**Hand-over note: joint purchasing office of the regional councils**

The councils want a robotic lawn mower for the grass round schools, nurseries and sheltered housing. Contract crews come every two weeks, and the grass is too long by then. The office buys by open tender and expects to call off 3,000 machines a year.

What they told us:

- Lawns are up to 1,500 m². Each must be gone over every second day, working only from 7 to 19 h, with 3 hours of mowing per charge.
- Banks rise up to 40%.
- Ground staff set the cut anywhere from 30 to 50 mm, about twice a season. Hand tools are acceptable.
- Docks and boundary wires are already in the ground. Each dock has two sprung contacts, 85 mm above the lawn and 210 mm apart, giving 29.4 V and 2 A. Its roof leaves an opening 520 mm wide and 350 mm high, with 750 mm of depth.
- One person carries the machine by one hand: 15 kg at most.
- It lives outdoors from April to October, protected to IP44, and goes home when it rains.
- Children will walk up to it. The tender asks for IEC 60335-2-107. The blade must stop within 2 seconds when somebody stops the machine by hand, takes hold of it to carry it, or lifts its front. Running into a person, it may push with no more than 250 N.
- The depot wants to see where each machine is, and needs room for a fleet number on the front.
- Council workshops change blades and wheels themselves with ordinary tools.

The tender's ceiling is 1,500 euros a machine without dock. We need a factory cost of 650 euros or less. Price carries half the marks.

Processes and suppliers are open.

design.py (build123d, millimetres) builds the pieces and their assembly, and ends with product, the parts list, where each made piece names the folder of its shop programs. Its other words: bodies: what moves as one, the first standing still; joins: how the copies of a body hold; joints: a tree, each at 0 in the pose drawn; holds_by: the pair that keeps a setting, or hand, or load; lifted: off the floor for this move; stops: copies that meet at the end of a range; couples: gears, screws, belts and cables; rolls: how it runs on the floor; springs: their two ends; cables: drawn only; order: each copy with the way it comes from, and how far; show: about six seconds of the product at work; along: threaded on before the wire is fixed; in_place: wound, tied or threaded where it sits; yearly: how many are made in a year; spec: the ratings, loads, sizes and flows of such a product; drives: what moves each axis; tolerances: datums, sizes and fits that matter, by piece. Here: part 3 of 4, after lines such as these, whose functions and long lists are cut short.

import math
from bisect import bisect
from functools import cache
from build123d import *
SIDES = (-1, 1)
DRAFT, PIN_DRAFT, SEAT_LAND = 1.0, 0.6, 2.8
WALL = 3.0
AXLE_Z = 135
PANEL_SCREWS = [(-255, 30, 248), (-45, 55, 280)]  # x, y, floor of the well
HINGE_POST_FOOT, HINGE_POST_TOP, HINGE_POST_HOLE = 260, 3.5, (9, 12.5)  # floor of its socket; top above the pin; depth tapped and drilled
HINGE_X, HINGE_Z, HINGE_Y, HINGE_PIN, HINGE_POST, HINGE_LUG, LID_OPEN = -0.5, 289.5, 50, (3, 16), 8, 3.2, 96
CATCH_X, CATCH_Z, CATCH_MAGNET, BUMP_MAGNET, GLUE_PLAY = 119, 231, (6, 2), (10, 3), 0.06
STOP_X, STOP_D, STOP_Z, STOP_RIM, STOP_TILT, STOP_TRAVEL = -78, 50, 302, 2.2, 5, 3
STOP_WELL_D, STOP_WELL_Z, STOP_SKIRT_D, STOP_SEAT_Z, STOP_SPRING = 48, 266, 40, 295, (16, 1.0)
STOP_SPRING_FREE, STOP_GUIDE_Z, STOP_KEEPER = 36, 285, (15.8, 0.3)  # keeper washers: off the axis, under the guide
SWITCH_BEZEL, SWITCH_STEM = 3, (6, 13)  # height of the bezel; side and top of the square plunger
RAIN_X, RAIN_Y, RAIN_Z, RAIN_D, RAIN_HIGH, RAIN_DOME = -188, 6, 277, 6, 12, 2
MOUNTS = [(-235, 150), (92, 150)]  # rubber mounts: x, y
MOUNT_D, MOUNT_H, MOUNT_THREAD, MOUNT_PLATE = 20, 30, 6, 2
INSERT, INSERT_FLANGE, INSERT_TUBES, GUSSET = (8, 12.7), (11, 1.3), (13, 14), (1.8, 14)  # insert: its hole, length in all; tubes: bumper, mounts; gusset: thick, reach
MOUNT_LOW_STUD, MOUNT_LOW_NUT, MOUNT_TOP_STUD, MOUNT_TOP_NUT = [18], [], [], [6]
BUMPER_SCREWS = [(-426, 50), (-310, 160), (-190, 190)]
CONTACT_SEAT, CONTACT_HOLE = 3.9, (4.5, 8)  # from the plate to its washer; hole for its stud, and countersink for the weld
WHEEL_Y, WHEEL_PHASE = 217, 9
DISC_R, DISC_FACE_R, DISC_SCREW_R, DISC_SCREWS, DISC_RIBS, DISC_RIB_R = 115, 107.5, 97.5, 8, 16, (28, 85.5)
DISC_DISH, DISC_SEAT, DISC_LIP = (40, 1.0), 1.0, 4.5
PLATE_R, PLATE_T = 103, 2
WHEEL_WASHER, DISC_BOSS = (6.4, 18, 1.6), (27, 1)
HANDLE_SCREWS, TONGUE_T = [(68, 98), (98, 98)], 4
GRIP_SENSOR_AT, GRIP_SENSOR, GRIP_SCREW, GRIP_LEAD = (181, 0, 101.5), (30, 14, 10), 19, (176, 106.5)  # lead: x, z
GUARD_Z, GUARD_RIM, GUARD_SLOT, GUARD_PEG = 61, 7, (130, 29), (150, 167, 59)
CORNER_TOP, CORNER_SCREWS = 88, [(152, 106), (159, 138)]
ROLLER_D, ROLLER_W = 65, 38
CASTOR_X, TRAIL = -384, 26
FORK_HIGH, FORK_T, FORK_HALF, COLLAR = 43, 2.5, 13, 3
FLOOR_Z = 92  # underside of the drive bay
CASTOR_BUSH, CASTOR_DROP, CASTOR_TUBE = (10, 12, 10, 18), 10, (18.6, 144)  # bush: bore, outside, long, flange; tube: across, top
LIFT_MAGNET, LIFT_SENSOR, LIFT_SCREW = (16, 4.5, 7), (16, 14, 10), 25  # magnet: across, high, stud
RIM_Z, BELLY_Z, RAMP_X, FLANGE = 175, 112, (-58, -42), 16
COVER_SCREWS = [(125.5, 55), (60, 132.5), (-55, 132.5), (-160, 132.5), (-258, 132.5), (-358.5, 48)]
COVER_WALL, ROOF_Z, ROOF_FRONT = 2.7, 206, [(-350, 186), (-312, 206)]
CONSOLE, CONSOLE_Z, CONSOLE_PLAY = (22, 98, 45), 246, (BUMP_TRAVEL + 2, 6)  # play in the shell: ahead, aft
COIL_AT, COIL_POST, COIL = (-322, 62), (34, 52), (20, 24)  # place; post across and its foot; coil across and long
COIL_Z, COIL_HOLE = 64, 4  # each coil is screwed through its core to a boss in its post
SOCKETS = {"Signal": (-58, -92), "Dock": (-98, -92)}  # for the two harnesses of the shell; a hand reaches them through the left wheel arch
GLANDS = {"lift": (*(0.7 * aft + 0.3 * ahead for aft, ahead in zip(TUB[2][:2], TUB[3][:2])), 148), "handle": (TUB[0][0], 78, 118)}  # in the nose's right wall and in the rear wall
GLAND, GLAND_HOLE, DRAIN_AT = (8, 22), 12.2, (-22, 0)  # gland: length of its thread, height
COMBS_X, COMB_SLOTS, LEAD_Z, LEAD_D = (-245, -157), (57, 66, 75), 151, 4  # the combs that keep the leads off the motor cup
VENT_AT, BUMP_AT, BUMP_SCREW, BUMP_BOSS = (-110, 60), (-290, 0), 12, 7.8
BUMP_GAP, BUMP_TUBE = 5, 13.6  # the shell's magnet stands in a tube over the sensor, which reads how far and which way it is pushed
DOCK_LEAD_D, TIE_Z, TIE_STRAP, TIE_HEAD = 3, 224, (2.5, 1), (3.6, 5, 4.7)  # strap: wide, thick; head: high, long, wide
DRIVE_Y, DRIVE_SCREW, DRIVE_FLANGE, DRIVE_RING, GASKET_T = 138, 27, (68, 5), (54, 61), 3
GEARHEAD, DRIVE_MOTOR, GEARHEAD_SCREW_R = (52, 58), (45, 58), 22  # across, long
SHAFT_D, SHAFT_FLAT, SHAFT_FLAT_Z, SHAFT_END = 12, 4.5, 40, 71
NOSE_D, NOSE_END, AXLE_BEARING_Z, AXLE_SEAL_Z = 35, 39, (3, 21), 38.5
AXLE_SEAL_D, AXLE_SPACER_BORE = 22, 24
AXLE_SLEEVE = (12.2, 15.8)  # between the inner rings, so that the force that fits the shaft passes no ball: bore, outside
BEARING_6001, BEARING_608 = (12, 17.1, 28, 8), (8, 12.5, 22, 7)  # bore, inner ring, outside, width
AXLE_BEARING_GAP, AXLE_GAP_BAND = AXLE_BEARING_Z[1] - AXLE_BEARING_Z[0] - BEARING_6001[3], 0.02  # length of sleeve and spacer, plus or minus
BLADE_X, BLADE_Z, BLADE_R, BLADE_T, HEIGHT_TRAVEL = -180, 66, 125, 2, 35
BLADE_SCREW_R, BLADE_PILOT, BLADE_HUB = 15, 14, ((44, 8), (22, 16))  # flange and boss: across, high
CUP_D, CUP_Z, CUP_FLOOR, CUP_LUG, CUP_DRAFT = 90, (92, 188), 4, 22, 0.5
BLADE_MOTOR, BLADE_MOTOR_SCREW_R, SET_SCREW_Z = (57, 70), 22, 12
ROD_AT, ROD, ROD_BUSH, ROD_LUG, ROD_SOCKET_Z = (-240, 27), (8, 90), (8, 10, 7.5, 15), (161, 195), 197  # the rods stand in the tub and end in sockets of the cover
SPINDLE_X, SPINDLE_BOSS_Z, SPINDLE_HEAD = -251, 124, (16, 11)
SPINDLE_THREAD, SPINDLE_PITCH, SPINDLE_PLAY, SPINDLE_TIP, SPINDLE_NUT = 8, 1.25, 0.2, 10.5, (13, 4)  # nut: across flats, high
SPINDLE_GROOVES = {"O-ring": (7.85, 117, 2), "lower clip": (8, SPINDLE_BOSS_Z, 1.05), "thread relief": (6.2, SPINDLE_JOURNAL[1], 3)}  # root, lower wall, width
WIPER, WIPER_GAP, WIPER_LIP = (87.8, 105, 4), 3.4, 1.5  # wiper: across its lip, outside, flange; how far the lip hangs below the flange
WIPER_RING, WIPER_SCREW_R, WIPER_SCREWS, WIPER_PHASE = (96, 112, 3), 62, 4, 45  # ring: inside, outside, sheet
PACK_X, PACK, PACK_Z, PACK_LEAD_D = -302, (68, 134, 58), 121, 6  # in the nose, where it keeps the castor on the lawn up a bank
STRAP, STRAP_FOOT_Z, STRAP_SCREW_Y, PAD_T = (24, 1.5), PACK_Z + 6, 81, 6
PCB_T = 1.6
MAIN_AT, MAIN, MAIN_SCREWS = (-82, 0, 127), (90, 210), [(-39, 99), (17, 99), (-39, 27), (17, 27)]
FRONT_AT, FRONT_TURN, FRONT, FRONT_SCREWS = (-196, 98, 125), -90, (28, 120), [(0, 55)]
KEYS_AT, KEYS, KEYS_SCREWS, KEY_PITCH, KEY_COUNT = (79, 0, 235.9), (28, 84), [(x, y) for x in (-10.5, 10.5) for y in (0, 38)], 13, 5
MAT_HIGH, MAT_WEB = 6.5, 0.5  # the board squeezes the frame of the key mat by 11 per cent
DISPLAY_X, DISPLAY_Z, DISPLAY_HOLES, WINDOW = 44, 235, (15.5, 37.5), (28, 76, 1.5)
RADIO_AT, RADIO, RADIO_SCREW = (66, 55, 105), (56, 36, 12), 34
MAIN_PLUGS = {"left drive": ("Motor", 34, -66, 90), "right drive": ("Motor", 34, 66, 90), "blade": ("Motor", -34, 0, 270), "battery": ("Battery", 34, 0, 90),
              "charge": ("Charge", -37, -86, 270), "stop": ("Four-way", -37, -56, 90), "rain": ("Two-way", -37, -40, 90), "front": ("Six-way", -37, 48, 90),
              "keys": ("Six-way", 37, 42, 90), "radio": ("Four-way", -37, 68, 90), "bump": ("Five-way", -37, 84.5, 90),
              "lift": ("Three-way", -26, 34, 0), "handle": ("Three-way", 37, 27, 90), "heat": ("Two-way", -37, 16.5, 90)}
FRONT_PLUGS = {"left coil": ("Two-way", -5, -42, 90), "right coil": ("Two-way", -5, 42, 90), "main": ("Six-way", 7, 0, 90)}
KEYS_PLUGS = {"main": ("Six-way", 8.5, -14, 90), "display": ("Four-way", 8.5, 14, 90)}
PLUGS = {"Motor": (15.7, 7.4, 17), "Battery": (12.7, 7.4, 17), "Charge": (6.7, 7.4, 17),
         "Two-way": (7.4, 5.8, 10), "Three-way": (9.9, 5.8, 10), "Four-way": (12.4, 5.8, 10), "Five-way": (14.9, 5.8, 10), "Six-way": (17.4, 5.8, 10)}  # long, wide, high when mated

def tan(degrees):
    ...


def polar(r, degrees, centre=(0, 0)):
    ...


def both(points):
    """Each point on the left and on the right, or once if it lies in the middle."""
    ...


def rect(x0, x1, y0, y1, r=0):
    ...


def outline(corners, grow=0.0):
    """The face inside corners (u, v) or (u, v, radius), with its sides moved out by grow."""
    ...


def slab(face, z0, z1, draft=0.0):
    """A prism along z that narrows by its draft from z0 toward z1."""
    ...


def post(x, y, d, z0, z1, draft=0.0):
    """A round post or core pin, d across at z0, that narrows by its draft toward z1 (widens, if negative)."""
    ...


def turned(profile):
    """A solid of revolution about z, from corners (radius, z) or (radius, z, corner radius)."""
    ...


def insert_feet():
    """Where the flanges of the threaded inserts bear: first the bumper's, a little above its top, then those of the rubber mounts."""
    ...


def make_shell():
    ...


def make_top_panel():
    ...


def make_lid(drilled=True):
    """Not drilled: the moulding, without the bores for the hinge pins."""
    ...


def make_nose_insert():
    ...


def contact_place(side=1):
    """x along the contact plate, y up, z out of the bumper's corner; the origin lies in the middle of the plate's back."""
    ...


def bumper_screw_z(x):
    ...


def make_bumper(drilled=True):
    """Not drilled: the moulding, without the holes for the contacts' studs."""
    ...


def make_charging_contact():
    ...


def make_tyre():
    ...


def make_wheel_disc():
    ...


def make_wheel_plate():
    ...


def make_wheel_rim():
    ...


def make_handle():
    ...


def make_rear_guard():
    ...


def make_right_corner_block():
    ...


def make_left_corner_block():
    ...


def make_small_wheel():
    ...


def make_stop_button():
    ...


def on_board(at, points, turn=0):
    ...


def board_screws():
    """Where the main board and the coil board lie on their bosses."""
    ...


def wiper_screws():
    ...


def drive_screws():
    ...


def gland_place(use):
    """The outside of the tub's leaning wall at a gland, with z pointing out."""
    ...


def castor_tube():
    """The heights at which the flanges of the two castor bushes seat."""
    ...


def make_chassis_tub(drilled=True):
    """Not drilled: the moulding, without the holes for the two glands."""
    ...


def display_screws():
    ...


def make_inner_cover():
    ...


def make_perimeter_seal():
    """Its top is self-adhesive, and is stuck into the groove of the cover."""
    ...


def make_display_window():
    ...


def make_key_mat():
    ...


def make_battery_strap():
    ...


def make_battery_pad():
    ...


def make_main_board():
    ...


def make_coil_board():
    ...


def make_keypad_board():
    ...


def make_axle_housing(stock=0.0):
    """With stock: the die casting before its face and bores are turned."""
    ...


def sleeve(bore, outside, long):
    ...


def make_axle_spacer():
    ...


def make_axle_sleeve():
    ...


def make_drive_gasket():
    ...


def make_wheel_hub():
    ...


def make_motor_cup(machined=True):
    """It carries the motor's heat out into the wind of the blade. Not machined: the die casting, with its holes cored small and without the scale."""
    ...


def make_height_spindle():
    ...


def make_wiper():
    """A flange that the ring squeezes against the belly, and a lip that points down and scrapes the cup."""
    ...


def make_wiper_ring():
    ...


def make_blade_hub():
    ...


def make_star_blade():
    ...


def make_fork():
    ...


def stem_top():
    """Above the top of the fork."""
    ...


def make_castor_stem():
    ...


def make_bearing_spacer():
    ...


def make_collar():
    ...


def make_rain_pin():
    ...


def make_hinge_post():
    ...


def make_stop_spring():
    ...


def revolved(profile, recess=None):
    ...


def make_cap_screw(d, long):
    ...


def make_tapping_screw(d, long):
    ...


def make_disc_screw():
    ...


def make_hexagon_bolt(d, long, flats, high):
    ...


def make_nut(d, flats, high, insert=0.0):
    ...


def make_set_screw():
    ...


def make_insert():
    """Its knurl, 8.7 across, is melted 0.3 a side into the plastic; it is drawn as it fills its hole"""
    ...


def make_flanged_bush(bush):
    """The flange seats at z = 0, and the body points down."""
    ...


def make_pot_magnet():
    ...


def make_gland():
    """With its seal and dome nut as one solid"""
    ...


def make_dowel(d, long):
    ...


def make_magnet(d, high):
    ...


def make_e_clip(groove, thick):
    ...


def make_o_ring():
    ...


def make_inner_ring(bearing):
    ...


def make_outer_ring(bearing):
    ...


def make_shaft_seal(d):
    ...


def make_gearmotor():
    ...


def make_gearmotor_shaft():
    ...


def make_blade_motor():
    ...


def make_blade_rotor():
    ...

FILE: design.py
def mount_helper(studs, nuts):
    low = (Align.CENTER, Align.CENTER, Align.MIN)
    with BuildPart() as plate:
        Cylinder(MOUNT_D / 2 - 0.3, MOUNT_PLATE, align=low)
        for length in studs:
            with Locations((0, 0, -length)):
                Cylinder(MOUNT_THREAD / 2, length + 0.1, align=low)
            chamfer(plate.faces().sort_by(Axis.Z)[0].edges(), 0.12 * MOUNT_THREAD)
        for depth in nuts:  # a closed bush, riveted in the plate and buried in the rubber
            Cylinder(0.78 * MOUNT_THREAD, depth + 1, align=low)
            Cylinder(MOUNT_THREAD / 2, depth, align=low, mode=Mode.SUBTRACT)
    return plate.part


def make_mount_lower_plate():
    return mount_helper(MOUNT_LOW_STUD, MOUNT_LOW_NUT)


def make_mount_rubber_body():
    with BuildPart() as rubber:
        with Locations((0, 0, MOUNT_H / 2)):
            Cylinder(MOUNT_D / 2, MOUNT_H - 2 * MOUNT_PLATE)
        for depth in MOUNT_LOW_NUT:
            Cylinder(0.78 * MOUNT_THREAD + 0.02, 2 * depth + 2.04, mode=Mode.SUBTRACT)
        for depth in MOUNT_TOP_NUT:
            with Locations((0, 0, MOUNT_H)):
                Cylinder(0.78 * MOUNT_THREAD + 0.02, 2 * depth + 2.04, mode=Mode.SUBTRACT)
    return rubber.part


def make_mount_upper_plate():
    with BuildPart() as plate:
        with Locations(Location((0, 0, MOUNT_H), (180, 0, 0))):
            add(mount_helper(MOUNT_TOP_STUD, MOUNT_TOP_NUT))
    return plate.part


def make_panel_socket():
    """M12 A to IEC 61076-2-101, with its insert and solder ends as one solid"""
    return revolved([(0, -19), (3.4, -19), (3.4, -15), (8, -15), (8, 0), (10, 0), (10, 3.6), (9.6, 4), (6, 4), (6, -5), (4.2, -5), (4.2, 3.5), (0, 3.5)])


def make_cable_plug():
    """M12 A, angled, with its ring and body as one solid"""
    with BuildPart() as plug:
        add(turned([(4.35, 0), (5.6, 0), (6, 0.4), (6, 8.5), (10, 8.5), (10, 14), (9.5, 14), (9.5, 35.5, 4), (0, 35.5), (0, 9), (4.35, 9)]))
        add(turned([(0, 0), (9, 0), (9, 19), (8.7, 19), (8.7, 29, 1), (0, 29)]).moved(Plane.YZ.shift_origin((0, 0, 26)).location))
    return plug.part


def make_vent():
    return revolved([(3, -8), (6, -8), (6, 0), (8.5, 0), (8.5, 6, 2), (0, 6), (0, 3), (3, 3)])


def make_stop_switch():
    side, _ = SWITCH_STEM
    with BuildPart() as switch:
        add(turned([(0, -28), (7, -28), (7, -14), (8, -14), (8, 0), (9.5, 0), (9.5, SWITCH_BEZEL, 0.6), (0, SWITCH_BEZEL)]))
        add([post(0, 0, 11.2, -8 - STOP_TRAVEL - 0.5, 0), slab(outline(rect(-side / 2, side / 2, -side / 2, side / 2), 0.05), -1, SWITCH_BEZEL + 1)], mode=Mode.SUBTRACT)
    return switch.part


def make_stop_plunger():
    side, top = SWITCH_STEM
    with BuildPart() as plunger:
        add([post(0, 0, 11.1, -8, 0), slab(rect(-side / 2, side / 2, -side / 2, side / 2), 0, top)])
    return plunger.part


def make_ring_terminal():
    with BuildPart() as terminal:
        with BuildSketch():
            Circle(4)
            with Locations((5, 0)):
                Rectangle(6, 4)
            Circle(2.15, mode=Mode.SUBTRACT)
        extrude(amount=0.8)
        with Locations((12, 0, 2.6)):
            Cylinder(2.1, 9, rotation=(0, 90, 0))
    return terminal.part


def tie_radius():
    """Of the bump magnet's tube, where the cable tie lies on it."""
    return BUMP_TUBE / 2 + (TIE_Z - ROOF_Z - BUMP_GAP) * tan(PIN_DRAFT)


def make_cable_tie():
    """Drawn tight round the tube and a lead on each side of it, with its tail cut off."""
    (wide, thick), r, lead = TIE_STRAP, tie_radius(), DOCK_LEAD_D / 2
    slant = math.asin((r - lead) / (r + lead))
    x, y = r / math.cos(slant), r / math.sin(slant)
    bundle = [(x, 0, r), (0, y, lead), (-x, 0, r), (0, -y, lead)]
    with BuildPart() as tie:
        with BuildSketch():
            add(outline(bundle, thick))
            add(outline(bundle), mode=Mode.SUBTRACT)
        extrude(amount=wide / 2, both=True)
        with Locations((r + TIE_HEAD[0] / 2 + 0.1, 0)):
            Box(*TIE_HEAD)
    return tie.part


def make_weld_stud():
    return revolved([(0, 0), (2.75, 0), (2.75, 1), (2, 1), (2, 15.5), (1.5, 16), (0, 16)])


def make_battery():
    long, wide, high = PACK
    with BuildPart() as pack:
        Box(long, wide, high, align=(Align.CENTER, Align.CENTER, Align.MIN))
        fillet(pack.edges().filter_by(Axis.X), 9)
    return pack.part


def make_coil():
    d, long = COIL
    return revolved([(COIL_HOLE / 2, 0), (d / 2, 0, 1), (d / 2, 3), (d / 2 - 1, 3), (d / 2 - 1, long - 3), (d / 2, long - 3), (d / 2, long, 1), (COIL_HOLE / 2, long)])


def flanged_box(long, wide, high, screw):
    with BuildPart() as box:
        with BuildSketch():
            RectangleRounded(2 * screw + 8, min(wide, 14), 3)
            with Locations((screw, 0), (-screw, 0)):
                Circle(1.6, mode=Mode.SUBTRACT)
        extrude(amount=2.5)
        with BuildSketch():
            RectangleRounded(long, wide, 2)
        extrude(amount=high)
    return box.part


def make_display():
    with BuildPart() as display:  # z = 0 is the front of its board
        with BuildSketch():
            Rectangle(36, 80)
            with GridLocations(2 * DISPLAY_HOLES[0], 2 * DISPLAY_HOLES[1], 2, 2):
                Circle(1.25, mode=Mode.SUBTRACT)
        extrude(amount=-PCB_T)
        add([slab(rect(-12.15, 12.15, -35.65, 35.65), 0, 7.6), slab(rect(-17, 2, -12, 30), -PCB_T, -9)])
    return display.part


def make_plug(kind):
    long, wide, high = PLUGS[kind]
    with BuildPart() as plug:
        add([slab(rect(-long / 2, long / 2, -wide / 2, wide / 2), 0, 0.6 * high), slab(rect(0.4 - long / 2, long / 2 - 0.4, 0.5 - wide / 2, wide / 2 - 0.5), 0.6 * high, high)])
        add(slab(rect(-1.5, 1.5, wide / 2 - 0.5, wide / 2 + 0.8), 0.4 * high, 0.9 * high))  # key and latch
    return plug.part


# ================================================================ Places

FLIP = Rot(180, 0, 0)  # turns a screw to point upward
HUNG = Pos(0, 0, MOUNT_H) * FLIP  # a rubber mount with its stud up
WHEEL_AXES = [Pos(0, s * WHEEL_Y, AXLE_Z) * Rot(-90 * s, 0, 0) * Rot(0, 0, WHEEL_PHASE) for s in SIDES]
DRIVE_AXES = [Pos(0, s * DRIVE_Y, AXLE_Z) * Rot(-90 * s, 0, 0) for s in SIDES]
FORKS = [Pos(CASTOR_X, 0, ROLLER_D / 2 + FORK_HIGH)]
ROLLERS = [fork * Pos(TRAIL, 0, -FORK_HIGH) * Rot(-90, 0, 0) for fork in FORKS]
SPINDLE = Pos(BLADE_X, 0, 0)
MOTOR_Z, SENSOR_Z = CUP_Z[0] + CUP_FLOOR, ROOF_Z - COVER_WALL - BUMP_BOSS - 2.5
BOARDS = {"main": (Pos(*MAIN_AT) * Pos(0, 0, PCB_T), MAIN_PLUGS), "front": (Pos(*FRONT_AT) * Rot(0, 0, FRONT_TURN) * Pos(0, 0, PCB_T), FRONT_PLUGS), "keys": (Pos(*KEYS_AT) * FLIP, {k: (kind, x, -y, a) for k, (kind, x, y, a) in KEYS_PLUGS.items()})}
PLUG_PLACES = {(board, use): (kind, face * Pos(x, y, 0) * Rot(0, 0, turn)) for board, (face, plugs) in BOARDS.items() for use, (kind, x, y, turn) in plugs.items()}
# On each stud a washer and a nut clamp the plastic; the terminal lies between that nut and a second one
STUD_SEATS = [Pos(RAIN_X, s * RAIN_Y, RAIN_Z - 2.5) * FLIP for s in SIDES] + [contact_place(s) * Pos(0, 0, -CONTACT_SEAT) * FLIP * Rot(0, 0, 90 * (1 + s)) for s in SIDES]
TERMINALS = [place * Pos(0, 0, 0.8 + 3.2) for place in STUD_SEATS]
SOCKET_PLACES = {use: Pos(x, y, ROOF_Z) * Rot(0, 0, 90) for use, (x, y) in SOCKETS.items()}
MATED = Pos(0, 0, -4.5)  # a cable plug, screwed home in its socket


def plugs_of(kind):
    return [place for k, place in PLUG_PLACES.values() if k == kind]


def plug_name(board, use):
    kind = PLUG_PLACES[board, use][0]
    return f"{kind} plug-{[key for key, (k, _) in PLUG_PLACES.items() if k == kind].index((board, use)) + 1}"


if __name__ == "__main__":
    tyre, rim, disc, wheel_plate, wheel_hub = make_tyre(), make_wheel_rim(), make_wheel_disc(), make_wheel_plate(), make_wheel_hub()
    housing, gearmotor, shaft, gasket, axle_spacer = make_axle_housing(), make_gearmotor(), make_gearmotor_shaft(), make_drive_gasket(), make_axle_spacer()
    fork, small_wheel, spacer, collar = make_fork(), make_small_wheel(), make_bearing_spacer(), make_collar()
    inner_608, outer_608, inner_6001, outer_6001 = (ring(b) for b in (BEARING_608, BEARING_6001) for ring in (make_inner_ring, make_outer_ring))
    screw_22, screw_29, screw_35, screw_48 = (make_tapping_screw(*size) for size in ((2.2, 6.5), (2.9, 9.5), (3.5, 13), (4.8, 19)))
    m4, m5, m6, m8, disc_screw = make_cap_screw(4, 10), make_cap_screw(5, 10), make_cap_screw(6, 10), make_cap_screw(8, 60), make_disc_screw()
    m4_long, m6_long, m6_washer, sealing_ring = make_cap_screw(4, 12), make_cap_screw(6, 16), sleeve(6.4, 12, 1.6), sleeve(4.2, 7.9, 1)
    lock_nut, m4_nut, terminal, socket, cable_plug = make_nut(8, 13, 6.8, 2.4), make_nut(4, 7, 3.2), make_ring_terminal(), make_panel_socket(), make_cable_plug()
    contact, rain_pin, hinge_post, catch_magnet = make_charging_contact(), make_rain_pin(), make_hinge_post(), make_magnet(*CATCH_MAGNET)
    bearings_608 = [place * Pos(0, 0, z) for place in ROLLERS for z in (-ROLLER_W / 2, ROLLER_W / 2 - BEARING_608[3])]
    bearings_6001 = [axis * Pos(0, 0, z) for axis in DRIVE_AXES for z in AXLE_BEARING_Z]
    bearing_gaps = [axis * Pos(0, 0, AXLE_BEARING_Z[0] + BEARING_6001[3]) for axis in DRIVE_AXES]
    mounts = [Pos(x, y, RIM_Z) for x, y in both(MOUNTS)]
    leg = ROLLER_W / 2 + COLLAR + FORK_T
    keepers = [Pos(STOP_X, s * STOP_KEEPER[0], STOP_GUIDE_Z - STOP_KEEPER[1]) * FLIP for s in SIDES]
    gearhead_seats = [axis * Pos(*polar(GEARHEAD_SCREW_R, 90 * k), DRIVE_FLANGE[1]) for axis in DRIVE_AXES for k in range(4)]
    motor_seats = [Pos(*polar(BLADE_MOTOR_SCREW_R, 45 + 90 * k, (BLADE_X, 0)), CUP_Z[0]) * FLIP for k in range(4)]
    assembly = Compound(children=[
        make_chassis_tub(),  # Chassis tub-1
        make_inner_cover(),  # Inner cover-1
        make_perimeter_seal(),  # Perimeter seal-1
        *[Pos(x, y, RIM_Z + WALL) * screw_35 for x, y in both(COVER_SCREWS)],  # Cover screw
        make_shell(),  # Shell-1
        make_bumper(),  # Bumper-1
        *[Pos(x, y, bumper_screw_z(x)) * FLIP * m6_washer for x, y in both(BUMPER_SCREWS)],  # Bumper washer
        *[Pos(x, y, bumper_screw_z(x) - 1.6) * FLIP * m6_long for x, y in both(BUMPER_SCREWS)],  # Bumper screw
        *[contact_place(s) * contact for s in SIDES],  # Charging contact
        *[contact_place(s) * FLIP * make_weld_stud() for s in SIDES],  # Weld stud
        make_nose_insert(),  # Nose insert-1
        make_top_panel(),  # Top panel-1
        *[Pos(x, y, z - WALL) * FLIP * screw_35 for x, y, z in both(PANEL_SCREWS)],  # Panel screw
        *[Pos(RAIN_X, s * RAIN_Y, RAIN_Z) * rain_pin for s in SIDES],  # Rain pin
        *[place * sleeve(4.3, 9, 0.8) for place in STUD_SEATS],  # Terminal washer
        *[place * terminal for place in TERMINALS],  # Ring terminal
        *[place * Pos(0, 0, z) * Rot(0, 0, 30) * m4_nut for place in TERMINALS for z in (-3.2, 0.8)],  # Terminal nut
        make_lid(),  # Lid-1
        *[Pos(HINGE_X, s * HINGE_Y, HINGE_POST_FOOT) * hinge_post for s in SIDES],  # Hinge post
        *[Pos(HINGE_X, s * HINGE_Y + HINGE_PIN[1] / 2, HINGE_Z) * Rot(90, 0, 0) * make_dowel(*HINGE_PIN) for s in SIDES],  # Hinge pin
        *[Pos(HINGE_X, s * HINGE_Y, HINGE_POST_FOOT - WALL) * FLIP * sleeve(4.3, 9, 0.5) for s in SIDES],  # Hinge spring washer
        *[Pos(HINGE_X, s * HINGE_Y, HINGE_POST_FOOT - WALL - 0.5) * FLIP * m4 for s in SIDES],  # Hinge screw
        *[Pos(CATCH_X, 0, z) * catch_magnet for z in (CATCH_Z - CATCH_MAGNET[1], CATCH_Z)],  # Catch magnet
        make_stop_button(),  # Stop button-1
        *[place * sleeve(4.3, 12, 1) for place in keepers],  # Keeper washer
        *[place * Pos(0, 0, 1) * screw_35 for place in keepers],  # Keeper screw
        Pos(STOP_X, 0, STOP_WELL_Z + SWITCH_BEZEL) * make_stop_spring(),  # Stop spring-1
        Pos(STOP_X, 0, STOP_WELL_Z) * make_stop_switch(),  # Stop switch-1
        Pos(STOP_X, 0, STOP_WELL_Z) * make_stop_plunger(),  # Stop plunger-1
        Pos(STOP_X, 0, STOP_WELL_Z - WALL) * FLIP * make_nut(16, 19, 4),  # Switch nut-1
        Pos(*BUMP_AT, ROOF_Z + BUMP_GAP) * make_magnet(*BUMP_MAGNET),  # Bump magnet-1
        Pos(*BUMP_AT, TIE_Z) * make_cable_tie(),  # Cable tie-1
        *[place * HUNG * make_mount_lower_plate() for place in mounts],  # Mount stud plate
        *[place * HUNG * make_mount_rubber_body() for place in mounts],  # Mount rubber
        *[place * HUNG * make_mount_upper_plate() for place in mounts],  # Mount nut plate
        *[Pos(*foot) * FLIP * make_insert() for foot in insert_feet()],  # Shell insert
        *[place * Pos(0, 0, -WALL - 1.6) * m6_washer for place in mounts],  # Mount washer
        *[place * Pos(0, 0, -WALL - 1.6) * FLIP * m6 for place in mounts],  # Mount screw
        make_handle(),  # Handle-1
        Pos(*GRIP_SENSOR_AT) * Rot(0, 0, 90) * flanged_box(*GRIP_SENSOR, GRIP_SCREW),  # Handle sensor-1
        *[Pos(*GRIP_SENSOR_AT) * Pos(0, s * GRIP_SCREW, 0) * FLIP * screw_29 for s in SIDES],  # Handle sensor screw
        *[gland_place(use) * make_gland() for use in GLANDS],  # Cable gland
        Pos(*DRAIN_AT, FLOOR_Z) * FLIP * make_vent(),  # Drain plug-1
        *[place * make_nut(12, 17, 4) for place in (*(gland_place(use) * Pos(0, 0, -WALL) * FLIP for use in GLANDS), Pos(*DRAIN_AT, FLOOR_Z + WALL))],  # Gland nut
        make_rear_guard(),  # Rear guard-1
        *[Pos(x, y, FLOOR_Z - TONGUE_T - WALL) * FLIP * screw_48 for x, y in both(HANDLE_SCREWS)],  # Handle screw
        make_left_corner_block(),  # Left corner block-1
        make_right_corner_block(),  # Right corner block-1
        *[Pos(x, y, GUARD_Z) * FLIP * screw_35 for x, y in both(CORNER_SCREWS)],  # Corner screw
        *[axis * housing for axis in DRIVE_AXES],  # Axle housing
        *[axis * gearmotor for axis in DRIVE_AXES],  # Drive gearmotor
        *[axis * Rot(0, 0, WHEEL_PHASE) * shaft for axis in DRIVE_AXES],  # Drive shaft
        *[place * inner_6001 for place in bearings_6001],  # Axle 2RS bearing inner ring
        *[place * outer_6001 for place in bearings_6001],  # Axle 2RS bearing outer ring
        *[place * axle_spacer for place in bearing_gaps],  # Axle spacer
        *[place * make_axle_sleeve() for place in bearing_gaps],  # Axle sleeve
        *[axis * Pos(0, 0, AXLE_SEAL_Z) * FLIP * make_shaft_seal(SHAFT_D) for axis in DRIVE_AXES],  # Axle seal
        *[place * sealing_ring for place in gearhead_seats + motor_seats],  # Sealing ring
        *[place * Pos(0, 0, 1) * m4_long for place in gearhead_seats],  # Gearhead screw
        *[axis * Pos(0, 0, -GASKET_T) * gasket for axis in DRIVE_AXES],  # Drive gasket
        *[axis * Pos(x, y, DRIVE_FLANGE[1]) * screw_48 for axis in DRIVE_AXES for x, y in drive_screws()],  # Housing screw
        *[axis * wheel_hub for axis in WHEEL_AXES],  # Wheel hub
        *[axis * rim for axis in WHEEL_AXES],  # Wheel rim
        *[axis * tyre for axis in WHEEL_AXES],  # Tyre
        *[axis * Pos(0, 0, -WALL - PLATE_T) * wheel_plate for axis in WHEEL_AXES],  # Wheel plate
        *[axis * disc for axis in WHEEL_AXES],  # Wheel disc
        *[axis * Pos(*polar(DISC_SCREW_R, 360 * k / DISC_SCREWS), -DISC_SEAT) * disc_screw for axis in WHEEL_AXES for k in range(DISC_SCREWS)],  # Disc screw
        *[axis * Pos(0, 0, -WALL) * sleeve(*WHEEL_WASHER) for axis in WHEEL_AXES],  # Wheel washer
        *[axis * Pos(0, 0, WHEEL_WASHER[2] - WALL) * make_hexagon_bolt(6, 20, 10, 4) for axis in WHEEL_AXES],  # Wheel bolt with thread lock
        *[place * fork for place in FORKS],  # Fork
        *[place * small_wheel for place in ROLLERS],  # Small wheel
        *[place * inner_608 for place in bearings_608],  # Castor 2RS bearing inner ring
        *[place * outer_608 for place in bearings_608],  # Castor 2RS bearing outer ring
        *[place * Pos(0, 0, BEARING_608[3] - ROLLER_W / 2) * spacer for place in ROLLERS],  # Bearing spacer
        *[place * Pos(0, 0, z) * collar for place in ROLLERS for z in (-ROLLER_W / 2 - COLLAR, ROLLER_W / 2)],  # Collar
        *[place * Pos(0, 0, leg) * m8 for place in ROLLERS],  # Castor bolt
        *[place * lock_nut for place in (*(r * FLIP * Pos(0, 0, leg) for r in ROLLERS), FORKS[0] * FLIP * Pos(0, 0, FORK_T))],  # Castor nut
        FORKS[0] * make_castor_stem(),  # Castor stem-1
        *[Pos(CASTOR_X, 0, z) * turn * make_flanged_bush(CASTOR_BUSH) for z, turn in zip(castor_tube(), (FLIP, Rot()))],  # Castor bush
        FORKS[0] * Pos(0, 0, stem_top()) * make_pot_magnet(),  # Lift magnet with thread lock-1
        Pos(CASTOR_X, 0, RIM_Z + 2.5) * FLIP * Rot(0, 0, 90) * flanged_box(*LIFT_SENSOR, LIFT_SCREW),  # Lift sensor-1
        *[Pos(CASTOR_X, s * LIFT_SCREW, RIM_Z + 2.5) * screw_29 for s in SIDES],  # Lift sensor screw
        Pos(BLADE_X, 0, 0) * make_motor_cup(),  # Motor cup-1
        Pos(BLADE_X, 0, MOTOR_Z) * make_blade_motor(),  # Blade motor-1
        SPINDLE * Pos(0, 0, MOTOR_Z) * make_blade_rotor(),  # Blade rotor-1
        Pos(BLADE_X, 0, CUP_Z[0] + 0.8 - 7) * make_shaft_seal(8),  # Blade seal-1
        *[place * Pos(0, 0, 1) * m4_long for place in motor_seats],  # Motor screw
        SPINDLE * Pos(0, 0, BLADE_Z + BLADE_T) * make_blade_hub(),  # Blade hub-1
        SPINDLE * Pos(9.5, 0, BLADE_Z + BLADE_T + SET_SCREW_Z) * Rot(0, 90, 0) * make_set_screw(),  # Hub set screw with thread lock-1
        SPINDLE * Pos(0, 0, BLADE_Z) * FLIP * m4,  # Hub screw with thread lock-1
        SPINDLE * Pos(0, 0, BLADE_Z) * make_star_blade(),  # Star blade-1
        *[SPINDLE * Pos(*polar(BLADE_SCREW_R, 45 + 90 * k), BLADE_Z) * FLIP * m5 for k in range(4)],  # Blade screw with thread lock
        *[Pos(x, y, BELLY_Z + WALL) * make_dowel(*ROD) for x, y in both([ROD_AT])],  # Guide rod
        Pos(SPINDLE_X, 0, 0) * make_height_spindle(),  # Height spindle-1
        Pos(SPINDLE_X, 0, SPINDLE_GROOVES["O-ring"][1] + 1) * make_o_ring(),  # Spindle O-ring-1
        Pos(SPINDLE_X, 0, SPINDLE_BOSS_Z) * Rot(0, 0, 90) * make_e_clip(8, 1),  # Lower spindle clip-1
        *[Pos(SPINDLE_X, 0, CUP_Z[1] + k * SPINDLE_NUT[1]) * make_nut(SPINDLE_THREAD, *SPINDLE_NUT) for k in range(2)],  # Spindle nut
        *[Pos(x, y, z) * turn * make_flanged_bush(ROD_BUSH) for z, turn in zip(ROD_LUG, (FLIP, Rot())) for x, y in both([ROD_AT])],  # Guide bush
        Pos(BLADE_X, 0, BELLY_Z - WIPER_GAP) * make_wiper(),  # Wiper-1
        Pos(BLADE_X, 0, BELLY_Z - WIPER_GAP - WIPER_RING[2]) * make_wiper_ring(),  # Wiper ring-1
        *[Pos(x, y, BELLY_Z - WIPER_GAP - WIPER_RING[2]) * FLIP * screw_35 for x, y in wiper_screws()],  # Wiper screw
        Pos(PACK_X, 0, PACK_Z) * make_battery(),  # Battery-1
        Pos(PACK_X, 0, PACK_Z + PACK[2] - 0.3 * PAD_T) * make_battery_pad(),  # Battery pad-1
        Pos(PACK_X, 0, STRAP_FOOT_Z) * make_battery_strap(),  # Battery strap-1
        *[Pos(PACK_X, s * STRAP_SCREW_Y, STRAP_FOOT_Z + STRAP[1]) * screw_35 for s in SIDES],  # Strap screw
        Pos(*MAIN_AT) * make_main_board(),  # Main board-1
        Pos(*FRONT_AT) * Rot(0, 0, FRONT_TURN) * make_coil_board(),  # Coil board-1
        Pos(*KEYS_AT) * make_keypad_board(),  # Keypad board-1
        *[Pos(x, y, z + PCB_T) * screw_29 for x, y, z in board_screws()],  # Board screw
        *[Pos(x, y, KEYS_AT[2]) * FLIP * screw_22 for x, y in on_board(KEYS_AT, KEYS_SCREWS)],  # Keypad screw
        *[place * make_plug("Motor") for place in plugs_of("Motor")],  # Motor plug
        *[place * make_plug("Battery") for place in plugs_of("Battery")],  # Battery plug
        *[place * make_plug("Charge") for place in plugs_of("Charge")],  # Charge plug
        *[place * make_plug("Two-way") for place in plugs_of("Two-way")],  # Two-way plug
        *[place * make_plug("Three-way") for place in plugs_of("Three-way")],  # Three-way plug
        *[place * make_plug("Four-way") for place in plugs_of("Four-way")],  # Four-way plug
        *[place * make_plug("Five-way") for place in plugs_of("Five-way")],  # Five-way plug
        *[place * make_plug("Six-way") for place in plugs_of("Six-way")],  # Six-way plug
        *[Pos(x, y, COIL_Z) * make_coil() for x, y in both([COIL_AT])],  # Boundary coil
        *[Pos(x, y, COIL_Z + COIL[1]) * make_tapping_screw(3.5, 32) for x, y in both([COIL_AT])],  # Coil screw
        Pos(*RADIO_AT) * flanged_box(*RADIO, RADIO_SCREW),  # Radio module-1
        *[Pos(*RADIO_AT) * Pos(s * RADIO_SCREW, 0, 2.5) * screw_29 for s in SIDES],  # Radio screw
        Pos(*BUMP_AT, SENSOR_Z) * Rot(0, 0, 90) * flanged_box(16, 14, 10, BUMP_SCREW),  # Bump sensor-1
        *[Pos(BUMP_AT[0], s * BUMP_SCREW, SENSOR_Z) * FLIP * screw_29 for s in SIDES],  # Sensor screw
        Pos(KEYS_AT[0], 0, CONSOLE_Z - COVER_WALL - MAT_HIGH) * make_key_mat(),  # Key mat-1
        Pos(DISPLAY_X, 0, DISPLAY_Z) * make_display(),  # Display-1
        *[Pos(x, y, DISPLAY_Z - PCB_T) * FLIP * screw_22 for x, y in display_screws()],  # Display screw
        Pos(DISPLAY_X, 0, CONSOLE_Z - 0.6) * make_display_window(),  # Display window-1
        SOCKET_PLACES["Signal"] * socket,  # Signal socket-1
        SOCKET_PLACES["Dock"] * socket,  # Dock socket-1
        *[place * Pos(0, 0, -COVER_WALL) * FLIP * make_nut(16, 19, 3) for place in SOCKET_PLACES.values()],  # Socket nut
        SOCKET_PLACES["Signal"] * MATED * cable_plug,  # Signal plug-1
        SOCKET_PLACES["Dock"] * MATED * cable_plug,  # Dock plug-1

        Pos(*VENT_AT, ROOF_Z) * make_vent(),  # Vent-1
        Pos(*VENT_AT, ROOF_Z - COVER_WALL) * FLIP * make_nut(12, 17, 4),  # Vent nut-1
    ])


# ================================================================ The product

def made(name, material, finish, **more):
    return {name: {"folder": name.lower().replace(" ", "_"), "material": material, "finish": finish, **more}}


def bought(names, what, **more):
    return {name: {"bought": what, **more} for name in names.split(", ")}


def thread(male, d, pitch, start, end, x=0, y=0):
    return {"male": male, "d": d, "pitch": pitch, "from": [x, y, start], "to": [x, y, end]}


def copies(name, *numbers):
    """copies("Screw", 3) is Screw-1 to Screw-3; copies("Screw", 5, 8) is Screw-5 to Screw-8."""
    first, last = (1, *numbers)[-2:]
    return [f"{name}-{k}" for k in range(first, last + 1)]


def put(names, way=None, travel=40):
    return {"put": [names] if isinstance(names, str) else names, **({"from": list(way), "travel": travel} if way else {})}


def rings(kind, k):
    return [f"{kind} 2RS bearing inner ring-{k}", f"{kind} 2RS bearing outer ring-{k}"]


def drive_steps(k, out, inward):
    """A tube through the empty seat of the seal backs both inner rings by way of the sleeve. A mandrel in it centres the sleeve,
    and draws the shaft in by its end thread, so that the gearhead bears none of the force either."""
    first, second = 2 * k - 1, 2 * k
    return [{"group": f"drive {k}", "steps": [
                put(f"Axle housing-{k}"), put(rings("Axle", second), inward), put(f"Axle sleeve-{k}", inward), put(f"Axle spacer-{k}", inward), put(rings("Axle", first), inward),
                put([f"Drive gearmotor-{k}", f"Drive shaft-{k}"], inward, 90), put(copies("Sealing ring", 4 * k - 3, 4 * k), out), put(copies("Gearhead screw", 4 * k - 3, 4 * k), out),
                put(f"Axle seal-{k}", out, 50), put(f"Drive gasket-{k}", inward, 130)]},
            put(f"@drive {k}", out, 150), put(copies("Housing screw", 4 * k - 3, 4 * k), out)]


def wheel_steps(k, out):
    return [{"group": f"wheel {k}", "steps": [put(f"Wheel rim-{k}"), put(f"Wheel hub-{k}", [-v for v in out]), put(f"Tyre-{k}", out, 60), put(f"Wheel plate-{k}", out), put(f"Wheel disc-{k}", out), put(copies("Disc screw", 8 * k - 7, 8 * k), out)]},
            put(f"@wheel {k}", out, 70), put(f"Wheel washer-{k}", out), put(f"Wheel bolt with thread lock-{k}", out)]


def roller_steps(k):
    return [{"group": f"roller {k}", "steps": [put(f"Small wheel-{k}"), put(rings("Castor", 2 * k - 1), LEFT), put(f"Bearing spacer-{k}", RIGHT), put(rings("Castor", 2 * k), RIGHT)]},
            put(f"@roller {k}", BELOW, 80), put(copies("Collar", 2 * k - 1, 2 * k), BELOW, 50), put(f"Castor bolt-{k}", RIGHT, 62), put(f"Castor nut-{k}", LEFT, 14)]


def board_steps(name, board, way):
    return {"group": board, "steps": [put(name), put([plug_name(*key) for key in PLUG_PLACES if key[0] == board], way)]}


def terminal_steps(k, way):
    return [put(name, way, 18) for name in (f"Terminal washer-{k}", f"Terminal nut-{2 * k - 1}", f"Ring terminal-{k}", f"Terminal nut-{2 * k}")]


def contact_steps(k):
    out = list(contact_place(SIDES[k - 1]).z_axis.direction)
    inward = [-v for v in out]
    return [{"group": f"contact {k}", "steps": [put(f"Charging contact-{k}"), put(f"Weld stud-{k}", inward)]}, put(f"@contact {k}", out), *terminal_steps(k + 2, inward)]


def plug_end(board, use, pin=0):
    kind, place = PLUG_PLACES[board, use]
    return (*(place * Pos(pin, 0, PLUGS[kind][2])).position, *(-place.z_axis.direction))


def leaving(end):
    return (*end[:3], *(-v for v in end[3:]))


def terminal_end(place):
    return (*(place * Pos(16.5, 0, 2.6)).position, *place.x_axis.direction)


def into_plug(use, lead_in, lift=0):
    """The last points of one branch of a harness, which lies by lift over the middle of the sheath."""
    place = SOCKET_PLACES[use] * MATED
    return [(x, y, z + lift, *way) for x, y, z, *way in (*lead_in, (*(place * Pos(29, 0, 26)).position, *(-place.x_axis.direction)))]


def through_tie(side):
    """A charge lead comes over the inner cover, rises through the cable tie beside the bump magnet's tube, and goes on aft."""
    x, y, bend = BUMP_AT[0], side * (tie_radius() + DOCK_LEAD_D / 2), 4 * DOCK_LEAD_D
    return [(x - bend, y, TIE_Z - bend, *AFT), (x, y, TIE_Z, *ABOVE), (x + bend, y, TIE_Z + bend, *AFT)]


def from_socket(use):
    return (*SOCKETS[use], ROOF_Z - 19, *BELOW)


def through_gland(use):
    """The inner and the outer end of a gland, heading out of the tub."""
    place = gland_place(use)
    return [(*(place * Pos(0, 0, z)).position, *place.z_axis.direction) for z in (-GLAND[0], GLAND[1])]


def in_combs(slot, side=1):
    return [(x, side * COMB_SLOTS[slot], LEAD_Z, *AFT) for x in COMBS_X]


def cable(d, colour, *points):
    """Points are x, y, z and a direction, after the name of their body unless that is the chassis."""
    points = [p if isinstance(p[0], str) else ("chassis", *p) for p in points]
    return {"d": d, "finish": f"{colour} rubber", "through": [[p[0], [round(v, 1) for v in p[1:4]], [round(v, 2) for v in p[4:]]] for p in points]}


ABOVE, BELOW, LEFT, RIGHT, AHEAD, AFT = (0, 0, 1), (0, 0, -1), (0, -1, 0), (0, 1, 0), (-1, 0, 0), (1, 0, 0)
SERVICE_LOOP = [(-40, -4, 220, *AFT), (-22, -22, 220, *LEFT), (-40, -38, 224, -1, -0.3, 0)]
BLUE, BLACK, GREY = "#3f76a6 paint", "#2e2e30 plastic", "#434548 plastic"
STAINLESS = {"finish": "stainless steel", "material": "stainless steel 304"}
SPINDLE_TURNS = 360 * HEIGHT_TRAVEL / SPINDLE_PITCH
GEARMOTOR = "brushless planetary gear motor 52 mm, 24 V 35 W, 100:1, 35 rpm, 6 N m, Hall sensors as encoder"
BLADE_DRIVE = "brushless motor 57 mm, 24 V 130 W, 3600 rpm, 0.35 N m, Hall sensors as encoder, thermistor in the winding"
MOUNT = "rubber buffer mount 20 x 30 M6, stud 18 mm and tapped hole"
SWITCH = "sealed momentary push switch 16 mm, IP67, two break contacts, 24 V 2 A"
HARNESSES = [("Signal", 8, "30 V, 2 A"), ("Dock", 3, "250 V, 4 A")]  # neither plug enters the other's socket
ROTOR_END = BLADE_Z + BLADE_T + 1 - MOTOR_Z

product = {
    "name": "Robotic lawn mower",
    "yearly": 3000,
    "pieces": {
        **made("Shell", "ASA", BLUE), **made("Bumper", "PP", BLACK), **made("Top panel", "ASA", GREY), **made("Lid", "ASA", GREY), **made("Nose insert", "ASA", BLACK),
        **made("Stop button", "ASA", "#b8281e plastic"), **made("Stop spring", "stainless steel 304", "stainless steel"),
        **made("Charging contact", "stainless steel 304", "stainless steel"), **made("Rain pin", "stainless steel 303", "stainless steel"), **made("Hinge post", "aluminium 6061-T6", "anodised aluminium"),
        **made("Chassis tub", "PP-GF30", BLACK), **made("Inner cover", "ABS", GREY), **made("Perimeter seal", "foam", "black foam"),  # all foam is closed-cell EPDM
        **made("Key mat", "silicone", "grey rubber"), **made("Display window", "acrylic", "clear"),
        **made("Handle", "PA6-GF30", BLACK), **made("Rear guard", "PP-GF30", BLACK), **made("Left corner block", "PP-GF30", BLACK), **made("Right corner block", "PP-GF30", BLACK),
        **made("Axle housing", "aluminium A380", "aluminium"), **made("Axle spacer", "aluminium 6061-T6", "aluminium"), **made("Drive gasket", "rubber EPDM", "black rubber"),
        **made("Axle sleeve", "aluminium 6061-T6", "aluminium"),
        **made("Wheel hub", "sintered stainless steel", "stainless steel"), **made("Wheel rim", "PP-GF30", BLACK), **made("Tyre", "rubber EPDM", "#343436 rubber"),
        **made("Wheel plate", "aluminium 5052-H32", "aluminium"), **made("Wheel disc", "PP-GF30", BLACK),
        **made("Fork", "stainless steel 304", "stainless steel"), **made("Small wheel", "PP-GF30", BLACK),
        **made("Bearing spacer", "stainless steel 303", "stainless steel"), **made("Collar", "stainless steel 303", "stainless steel"), **made("Castor stem", "stainless steel 303", "stainless steel"),
        **made("Motor cup", "aluminium A380", "black paint", threads=[thread(False, SPINDLE_THREAD, SPINDLE_PITCH, CUP_Z[1], CUP_Z[1] - CUP_LUG, SPINDLE_X - BLADE_X)]), **made("Blade hub", "aluminium 6061-T6", "anodised aluminium"), **made("Star blade", "stainless steel 420", "stainless steel"),
        **made("Height spindle", "stainless steel 303", "stainless steel"), **made("Wiper", "rubber EPDM", "black rubber"), **made("Wiper ring", "stainless steel 304", "stainless steel"),
        **made("Battery strap", "aluminium 5052-H32", "aluminium"), **made("Battery pad", "foam", "black foam"),
        **made("Main board", "FR4", "green"), **made("Coil board", "FR4", "green"), **made("Keypad board", "FR4", "green"),
        **bought("Drive gearmotor", GEARMOTOR, material="steel", finish="zinc steel", grams=1050,
                 threads=[thread(False, 4, 0.7, 0, -9, *polar(GEARHEAD_SCREW_R, 90 * k)) for k in range(4)]),
        **bought("Drive shaft", GEARMOTOR, material="hardened stainless steel", finish="stainless steel", grams=85, threads=[thread(False, 6, 1, SHAFT_END, SHAFT_END - 18)]),
        **bought("Blade motor", BLADE_DRIVE, material="steel", finish="zinc steel", grams=720,
                 threads=[thread(False, 4, 0.7, 0, 8, *polar(BLADE_MOTOR_SCREW_R, 45 + 90 * k)) for k in range(4)]),
        **bought("Blade rotor", BLADE_DRIVE, material="hardened stainless steel", finish="stainless steel", grams=160, threads=[thread(False, 4, 0.7, ROTOR_END, ROTOR_END + 11)]),
        **bought("Battery", "lithium-ion battery pack 7S3P of 18650 cells, 25.9 V 7.5 Ah, with protection board and thermistor", material="cells in PVC sleeve", finish="#2a62c8 plastic", grams=1150),
        # All bearings are ordered with two rubber seals, as 6001-2RS and 608-2RS; the catalogue names only their size
        **bought("Axle 2RS bearing inner ring, Axle 2RS bearing outer ring", "BEARING 6001"), **bought("Castor 2RS bearing inner ring, Castor 2RS bearing outer ring", "BEARING 608"),
        **bought("Axle seal", "rotary shaft seal 12 x 22 x 7, type A, nbr", material="rubber", finish="black rubber", grams=4.1),
        **bought("Blade seal", "rotary shaft seal 8 x 22 x 7, type A, nbr", material="rubber", finish="black rubber", grams=5),
        **bought("Mount stud plate", MOUNT, material="zinc steel", finish="zinc steel", grams=8.6, threads=[thread(True, 6, 1, 0, -18)]),
        **bought("Mount rubber", MOUNT, material="rubber, 55 shore a", finish="black", grams=9.2, flexible=True),
        **bought("Mount nut plate", MOUNT, material="zinc steel", finish="zinc steel", grams=5.8, threads=[thread(False, 6, 1, MOUNT_H, MOUNT_H - 6)]),
        **bought("Stop switch", SWITCH, material="PA6", finish="black plastic", grams=12, threads=[thread(True, 16, 1, 0, -14)]),
        **bought("Stop plunger", SWITCH, material="acetal", finish="black plastic", grams=2),
        **bought("Switch nut", "panel nut M16 x 1", material="brass", finish="nickel", grams=3, threads=[thread(False, 16, 1, 0, 4)]),
        **{f"{use} socket": {"bought": f"circular connector M12 A, {pins} pins, panel, front mount, {rating}", "material": "brass, nickel plated", "finish": "nickel", "grams": 21,
                             "threads": [thread(True, 16, 1.5, -15, 0), thread(False, 12, 1, -5, 4)]} for use, pins, rating in HARNESSES},
        **{f"{use} plug": {"bought": f"circular cable plug M12 A, {pins} pins, angled, {rating}", "material": "pa66", "finish": "black plastic", "grams": 23,
                           "threads": [thread(True, 12, 1, 0, 8.5)]} for use, pins, rating in HARNESSES},
        **bought("Socket nut", "panel nut M16 x 1.5", material="brass", finish="nickel", grams=2.8, threads=[thread(False, 16, 1.5, 0, 3)]),
        **bought("Vent nut, Gland nut", "gland lock nut M12 x 1.5", material="PA6", finish="grey plastic", grams=0.7, threads=[thread(False, 12, 1.5, 0, 4)]),
        **bought("Vent", "membrane vent plug M12 x 1.5, IP67", material="PA6", finish="black plastic", grams=2, threads=[thread(True, 12, 1.5, 0, -8)]),
        **bought("Drain plug", "breather drain plug M12 x 1.5, slotted down to its seat, IP66", material="PA6", finish="black plastic", grams=2, threads=[thread(True, 12, 1.5, 0, -8)]),
        **bought("Cable gland", "GLAND M12", finish="black plastic"),
        **bought("Castor bush", "flanged plain bush 10 x 12 x 10, flange 18, plastic", material="filled pa6 with solid lubricant", finish="dark grey plastic", grams=0.7),
        **bought("Guide bush", "flanged plain bush 8 x 10 x 7.5, flange 15, plastic", material="filled pa6 with solid lubricant", finish="dark grey plastic", grams=0.5),
        **bought("Shell insert", "flanged brass heat-set insert M6 x 12.7, knurl 8.7, for a hole of 8", material="brass", finish="brass", grams=3, threads=[thread(False, 6, 1, 0, -INSERT[1])]),
        **bought("Lift magnet with thread lock", "neodymium pot magnet 16 x 4.5 with stud M4", material="nickel-plated steel", finish="nickel", grams=7.5, threads=[thread(True, 4, 0.7, 0, -LIFT_MAGNET[2])]),
        **bought("Lift sensor", "Hall switch in a flange housing, potted, IP67, 5 V, open collector, lets go at 20 mT", material="PA6", finish="black plastic", grams=6),
        **bought("Handle sensor", "capacitive proximity switch in a flange housing, potted, IP67, 5 V, open collector, break contact", material="PA6", finish="black plastic", grams=8),
        **bought("Display", "character LCD module 1602 with I2C adapter, 16 x 2, 80 x 36, 5 V", material="glass-filled epoxy board", finish="green", grams=38),
        **bought("Radio module", "Bluetooth, GNSS and LTE-M radio module with antennas, 5 V 2 W, UART", material="ABS", finish="grey plastic", grams=35),
        **bought("Bump sensor", "three-axis Hall sensor in a flange housing, 3.3 V, I2C", material="PA6", finish="black plastic", grams=4),
        **bought("Boundary coil", "ferrite pickup coil 100 mH, 20 x 24, with centre hole and leads", material="ferrite and copper", finish="copper", grams=24),
        **bought("Motor plug", "Micro-Fit 3.0 header and keyed plug, 8 way, 8.5 A", material="PA6", finish="black plastic", grams=3),
        **bought("Battery plug", "Micro-Fit 3.0 header and keyed plug, 6 way, 8.5 A", material="PA6", finish="black plastic", grams=2.4),
        **bought("Charge plug", "Micro-Fit 3.0 header and keyed plug, 2 way, 8.5 A", material="PA6", finish="black plastic", grams=1),
        **{f"{kind} plug": {"bought": f"JST XH header and keyed plug, {ways} way, 3 A", "material": "PA6", "finish": "white plastic", "grams": 0.25 * ways}
           for kind, ways in (("Two-way", 2), ("Three-way", 3), ("Four-way", 4), ("Five-way", 5), ("Six-way", 6))},
        **bought("Ring terminal", "bare ring terminal 1.5 mm2, M4", material="copper", finish="tin", grams=0.8),
        **bought("Cable tie", "cable tie 2.5 x 100, nylon, 80 N", material="pa66", finish="black plastic", grams=0.3, flexible=True),
        **bought("Weld stud", "weld stud M4 x 16, ISO 13918 PT, stainless A2", grams=1.5, threads=[thread(True, 4, 0.7, 2, 16)], **STAINLESS),
        **bought("Disc screw", "thread-forming screw for plastics 4 x 16, socket pan head, stainless A2", grams=2, threads=[thread(True, 4, -1.8, 0, -16)], **STAINLESS),
        **bought("Wheel washer", "large washer ISO 7093 M6, stainless A2", grams=2.8, **STAINLESS), **bought("Keeper washer", "large washer ISO 7093 M4, stainless A2", grams=0.8, **STAINLESS),
        **bought("Sealing ring", "flat sealing ring DIN 7603 4 x 8 x 1, aluminium, for M4", material="aluminium", finish="aluminium", grams=0.1),
        **bought("Keypad screw, Display screw", "TAPPING 2.2x6.5"), **bought("Board screw, Radio screw, Sensor screw", "TAPPING 2.9x9.5"),
        **bought("Lift sensor screw, Handle sensor screw", "TAPPING 2.9x9.5", finish="stainless steel"),
        **bought("Cover screw, Panel screw, Keeper screw, Corner screw, Wiper screw, Strap screw", "TAPPING 3.5x13", finish="stainless steel"),
        **bought("Handle screw, Housing screw", "TAPPING 4.8x19", finish="stainless steel"), **bought("Coil screw", "TAPPING 3.5x32", finish="stainless steel"),
        # Gearhead, motor, mount and bumper screws come with a nylon locking patch, which their standard's name can't say
        **bought("Gearhead screw, Motor screw", "ISO4762 M4x12", finish="stainless steel"), **bought("Hinge screw, Hub screw with thread lock", "ISO4762 M4x10", finish="stainless steel"),
        **bought("Blade screw with thread lock", "ISO4762 M5x10", finish="stainless steel"), **bought("Hub set screw with thread lock", "ISO4026 M5x6", finish="stainless steel"),
        **bought("Mount screw", "ISO4762 M6x10", finish="stainless steel"), **bought("Bumper screw", "ISO4762 M6x16", finish="stainless steel"),
        **bought("Mount washer, Bumper washer", "ISO7089 M6", finish="stainless steel"), **bought("Hinge spring washer", "DIN137 M4", finish="stainless steel"),
        **bought("Wheel bolt with thread lock", "ISO4017 M6x20", finish="stainless steel"), **bought("Terminal nut", "ISO4032 M4", finish="stainless steel"),
        **bought("Terminal washer", "ISO7089 M4", finish="stainless steel"),
        **bought("Castor bolt", "ISO4762 M8x60", finish="stainless steel"), **bought("Castor nut", "ISO7040 M8", finish="stainless steel"),
        **bought("Guide rod", "ISO2338 8x90"), **bought("Hinge pin", "ISO2338 3x16", finish="stainless steel"),
        **bought("Lower spindle clip", "DIN6799 8"), **bought("Spindle nut", "ISO4035 M8", finish="stainless steel"), **bought("Spindle O-ring", "ORING 7.5x1.5"),
        **bought("Catch magnet", "MAGNET 6x2"), **bought("Bump magnet", "MAGNET 10x3"),
    },
    # The shell, with all that it carries, gives by BUMP_TRAVEL on its rubber mounts and the keys sink into their mat; both count with the chassis
    "bodies": {
        "chassis": ["Chassis tub-1"],
        **{f"{side} wheel": [*(f"{name}-{k}" for name in ("Drive shaft", "Axle sleeve", "Wheel hub", "Wheel rim", "Tyre", "Wheel plate", "Wheel disc", "Wheel washer", "Wheel bolt with thread lock")),
                             *copies("Axle 2RS bearing inner ring", 2 * k - 1, 2 * k), *copies("Disc screw", 8 * k - 7, 8 * k)] for k, side in ((1, "left"), (2, "right"))},
        "cutting unit": ["Motor cup-1", "Blade motor-1", "Blade seal-1", *copies("Guide bush", 4), *copies("Motor screw", 4), *copies("Sealing ring", 9, 12)],
        "blade": ["Blade rotor-1", "Blade hub-1", "Hub set screw with thread lock-1", "Hub screw with thread lock-1", "Star blade-1", *copies("Blade screw with thread lock", 4)],
        "height spindle": ["Height spindle-1", "Spindle O-ring-1", "Lower spindle clip-1", *copies("Spindle nut", 2)],
        "castor fork": ["Fork-1", "Castor stem-1", "Lift magnet with thread lock-1", "Bearing spacer-1", "Castor bolt-1", "Castor nut-1", "Castor nut-2",
                        *copies("Collar", 2), *copies("Castor 2RS bearing inner ring", 2)],
        "castor wheel": ["Small wheel-1", *copies("Castor 2RS bearing outer ring", 2)],
        "lid": ["Lid-1", "Catch magnet-2"],
        "stop button": ["Stop button-1", "Stop plunger-1", *copies("Keeper washer", 2), *copies("Keeper screw", 2)],
    },
    # Brass inserts are melted in, axle bearings have transition fits, and of each mated plug only the header is soldered
    "joins": [
        ["Nose insert-1", "Shell-1", "glue"], ["Display window-1", "Inner cover-1", "glue"], ["Battery pad-1", "Battery strap-1", "glue"], ["Perimeter seal-1", "Inner cover-1", "glue"],
        ["Catch magnet-1", "Shell-1", "glue"], ["Catch magnet-2", "Lid-1", "glue"], ["Bump magnet-1", "Shell-1", "glue"], ["Cable tie-1", "Shell-1", "tie"],
        ["Stop button-1", "Stop plunger-1", "press"], ["Blade seal-1", "Motor cup-1", "press"], ["Guide rod-1", "Chassis tub-1", "press"],
        *([insert, "Shell-1", "press"] for insert in copies("Shell insert", 10)),
        *(join for k in (1, 2) for join in (
            [f"Weld stud-{k}", f"Charging contact-{k}", "weld"], [f"Hinge pin-{k}", f"Hinge post-{k}", "press"],
            [f"Axle seal-{k}", f"Axle housing-{k}", "press"], [f"Castor bush-{k}", "Chassis tub-1", "press"], [f"Castor 2RS bearing outer ring-{k}", "Small wheel-1", "press"], [f"Wheel hub-{k}", f"Wheel rim-{k}", "press"])),
        *(join for k in range(1, 5) for join in (
            [f"Axle 2RS bearing outer ring-{k}", f"Axle housing-{(k + 1) // 2}", "press"],
            [f"Axle 2RS bearing inner ring-{k}", f"Drive shaft-{(k + 1) // 2}", "press"], [f"Guide bush-{k}", "Motor cup-1", "press"])),
        *([plug_name(board, use), {"main": "Main board-1", "front": "Coil board-1", "keys": "Keypad board-1"}[board], "solder"] for board, use in PLUG_PLACES),
    ],
    # Sleeve and spacer differ in length by less than the end play of the axle bearings
    "tolerances": {name: {"datums": [[bore / 2 + 1, 0, 0]], "features": [{"at": [bore / 2 + 1, 0, AXLE_BEARING_GAP], "place": AXLE_GAP_BAND}]}
                   for name, bore in (("Axle sleeve", AXLE_SLEEVE[0]), ("Axle spacer", AXLE_SPACER_BORE))},
    "joints": [
        *({"name": f"{side} drive", "type": "hinge", "on": "chassis", "moves": f"{side} wheel", "at": [0, s * WHEEL_Y, AXLE_Z], "axis": LEFT} for s, side in zip(SIDES, ("left", "right"))),
        {"name": "height spindle", "type": "hinge", "on": "chassis", "moves": "height spindle", "at": [SPINDLE_X, 0, SPINDLE_BOSS_Z], "axis": ABOVE, "range": [0, SPINDLE_TURNS],
         "holds_by": ["Spindle O-ring-1", "Chassis tub-1"]},
        {"name": "cutting height", "type": "slide", "on": "chassis", "moves": "cutting unit", "at": [ROD_AT[0], 0, sum(ROD_LUG) / 2], "axis": ABOVE, "range": [-HEIGHT_TRAVEL, 0]},
        {"name": "blade", "type": "hinge", "on": "cutting unit", "moves": "blade", "at": [BLADE_X, 0, MOTOR_Z], "axis": ABOVE},
        {"name": "castor", "type": "turn-slide", "on": "chassis", "moves": "castor fork", "at": [CASTOR_X, 0, sum(castor_tube()) / 2], "axis": ABOVE, "range": {"slide": [-CASTOR_DROP, 0]},
         "lifted": True, "holds_by": "load"},
        {"name": "castor wheel", "type": "hinge", "on": "castor fork", "moves": "castor wheel", "at": list(ROLLERS[0].position), "axis": LEFT},
        {"name": "lid", "type": "hinge", "on": "chassis", "moves": "lid", "at": [HINGE_X, 0, HINGE_Z], "axis": LEFT, "range": [0, LID_OPEN], "holds_by": ["Hinge pin-1", "Lid-1"]},
        {"name": "stop button", "type": "slide", "on": "chassis", "moves": "stop button", "at": [STOP_X, 0, STOP_WELL_Z], "axis": BELOW, "range": [0, STOP_TRAVEL]},
    ],
    "couples": [{"follows": "cutting height", "drive": "height spindle", "ratio": -SPINDLE_PITCH / 360, "between": ["Motor cup-1", "Height spindle-1"]}],
    "stops": [
        {"joint": "cutting height", "at": 0, "between": ["Motor cup-1", "Spindle nut-1"]}, {"joint": "cutting height", "at": -HEIGHT_TRAVEL, "between": ["Motor cup-1", "Height spindle-1"]},
        {"joint": "castor.slide", "at": 0, "between": ["Castor stem-1", "Castor bush-1"]}, {"joint": "castor.slide", "at": -CASTOR_DROP, "between": ["Lift magnet with thread lock-1", "Castor bush-2"]},
        {"joint": "lid", "at": 0, "between": ["Lid-1", "Shell-1"]}, {"joint": "lid", "at": LID_OPEN, "between": ["Lid-1", "Hinge post-1"]},
        {"joint": "stop button", "at": 0, "between": ["Stop plunger-1", "Stop switch-1"]}, {"joint": "stop button", "at": STOP_TRAVEL, "between": ["Stop button-1", "Stop switch-1"]},
    ],
    "springs": [{"copy": "Stop spring-1", "from": ["chassis", [STOP_X, 0, STOP_WELL_Z + SWITCH_BEZEL]], "to": ["stop button", [STOP_X, 0, STOP_SEAT_Z]]}],
    "drives": [
        *({"joint": f"{side} drive", "by": [f"Drive gearmotor-{k}", f"Drive shaft-{k}"], "rated": 5.5, "peak": 12, "speed": 210, "brake": False} for k, side in ((1, "left"), (2, "right"))),
        {"joint": "blade", "by": ["Blade motor-1", "Blade rotor-1"], "rated": 0.35, "peak": 0.5, "speed": 21600, "brake": False},
    ],
    "rolls": {"along": AHEAD, "wheels": [["left drive", "Tyre-1"], ["right drive", "Tyre-2"], ["castor wheel", "Small wheel-1"]]},
    # Rails. Pack 25.9 V (21 to 29.4), 15 A fuse on the main board, feeds the three bridges and the converters; dock 29.4 V 2 A comes by the two
    # charging contacts, the dock socket, a 3 A fuse, a diode and a switch that the dock's own voltage closes, so that a flat pack charges too; the controller can only open it.
    # 12 V 0.2 A for the gate drivers; 5 V 1 A for Hall sensors, lift and handle sensors, radio, keys and display; 3.3 V 0.2 A for the controller, the latches,
    # the coil board and the bump sensor. The on key or the dock starts the converters; the controller holds them on, and reads the key to switch off.
    # Left and right gearmotor: a six-transistor bridge each, 3.5 A peak, one eight-core cable for phases and Hall sensors, out of the motor's end.
    # Blade motor: a six-transistor bridge, 8 A peak, one eight-core cable and two cores from its thermistor to an analogue input, with a loop for the height travel.
    # Stop switch, four pins of the signal socket: one break contact goes to the controller. The other clears a latch that gates all nine half bridges: until the on key
    # is pressed again no upper transistor conducts, whatever the controller does, and the lower ones brake the motors through the windings.
    # Lift sensor (the castor drops) and handle sensor (a hand on the grip), three cores each through a gland: either, or a broken lead, clears a second latch that
    # cuts and brakes the blade in the same way; both go to the controller too.
    # Rain pins: an analogue input, two more pins of the signal socket. Bump: three-axis Hall sensor under the shell's magnet, I2C and an interrupt, five cores.
    # Boundary coils: amplifiers on the coil board, six cores to the main board. Keys and display: I2C, six cores. Radio: UART, four cores. Tilt: accelerometer on the main board.
    "cables": [
        *(cable(6, "black", (0, s * (DRIVE_Y - GEARHEAD[1] - DRIVE_MOTOR[1]), AXLE_Z, 0, -s, 0), (0, s * 3.5, AXLE_Z + 19, *ABOVE), (-8, s * 24, 178, -0.5, s, 0.2), (-30, s * 54, 178, -0.8, s * 0.7, -0.3),
                plug_end("main", f"{side} drive")) for s, side in zip(SIDES, ("left", "right"))),
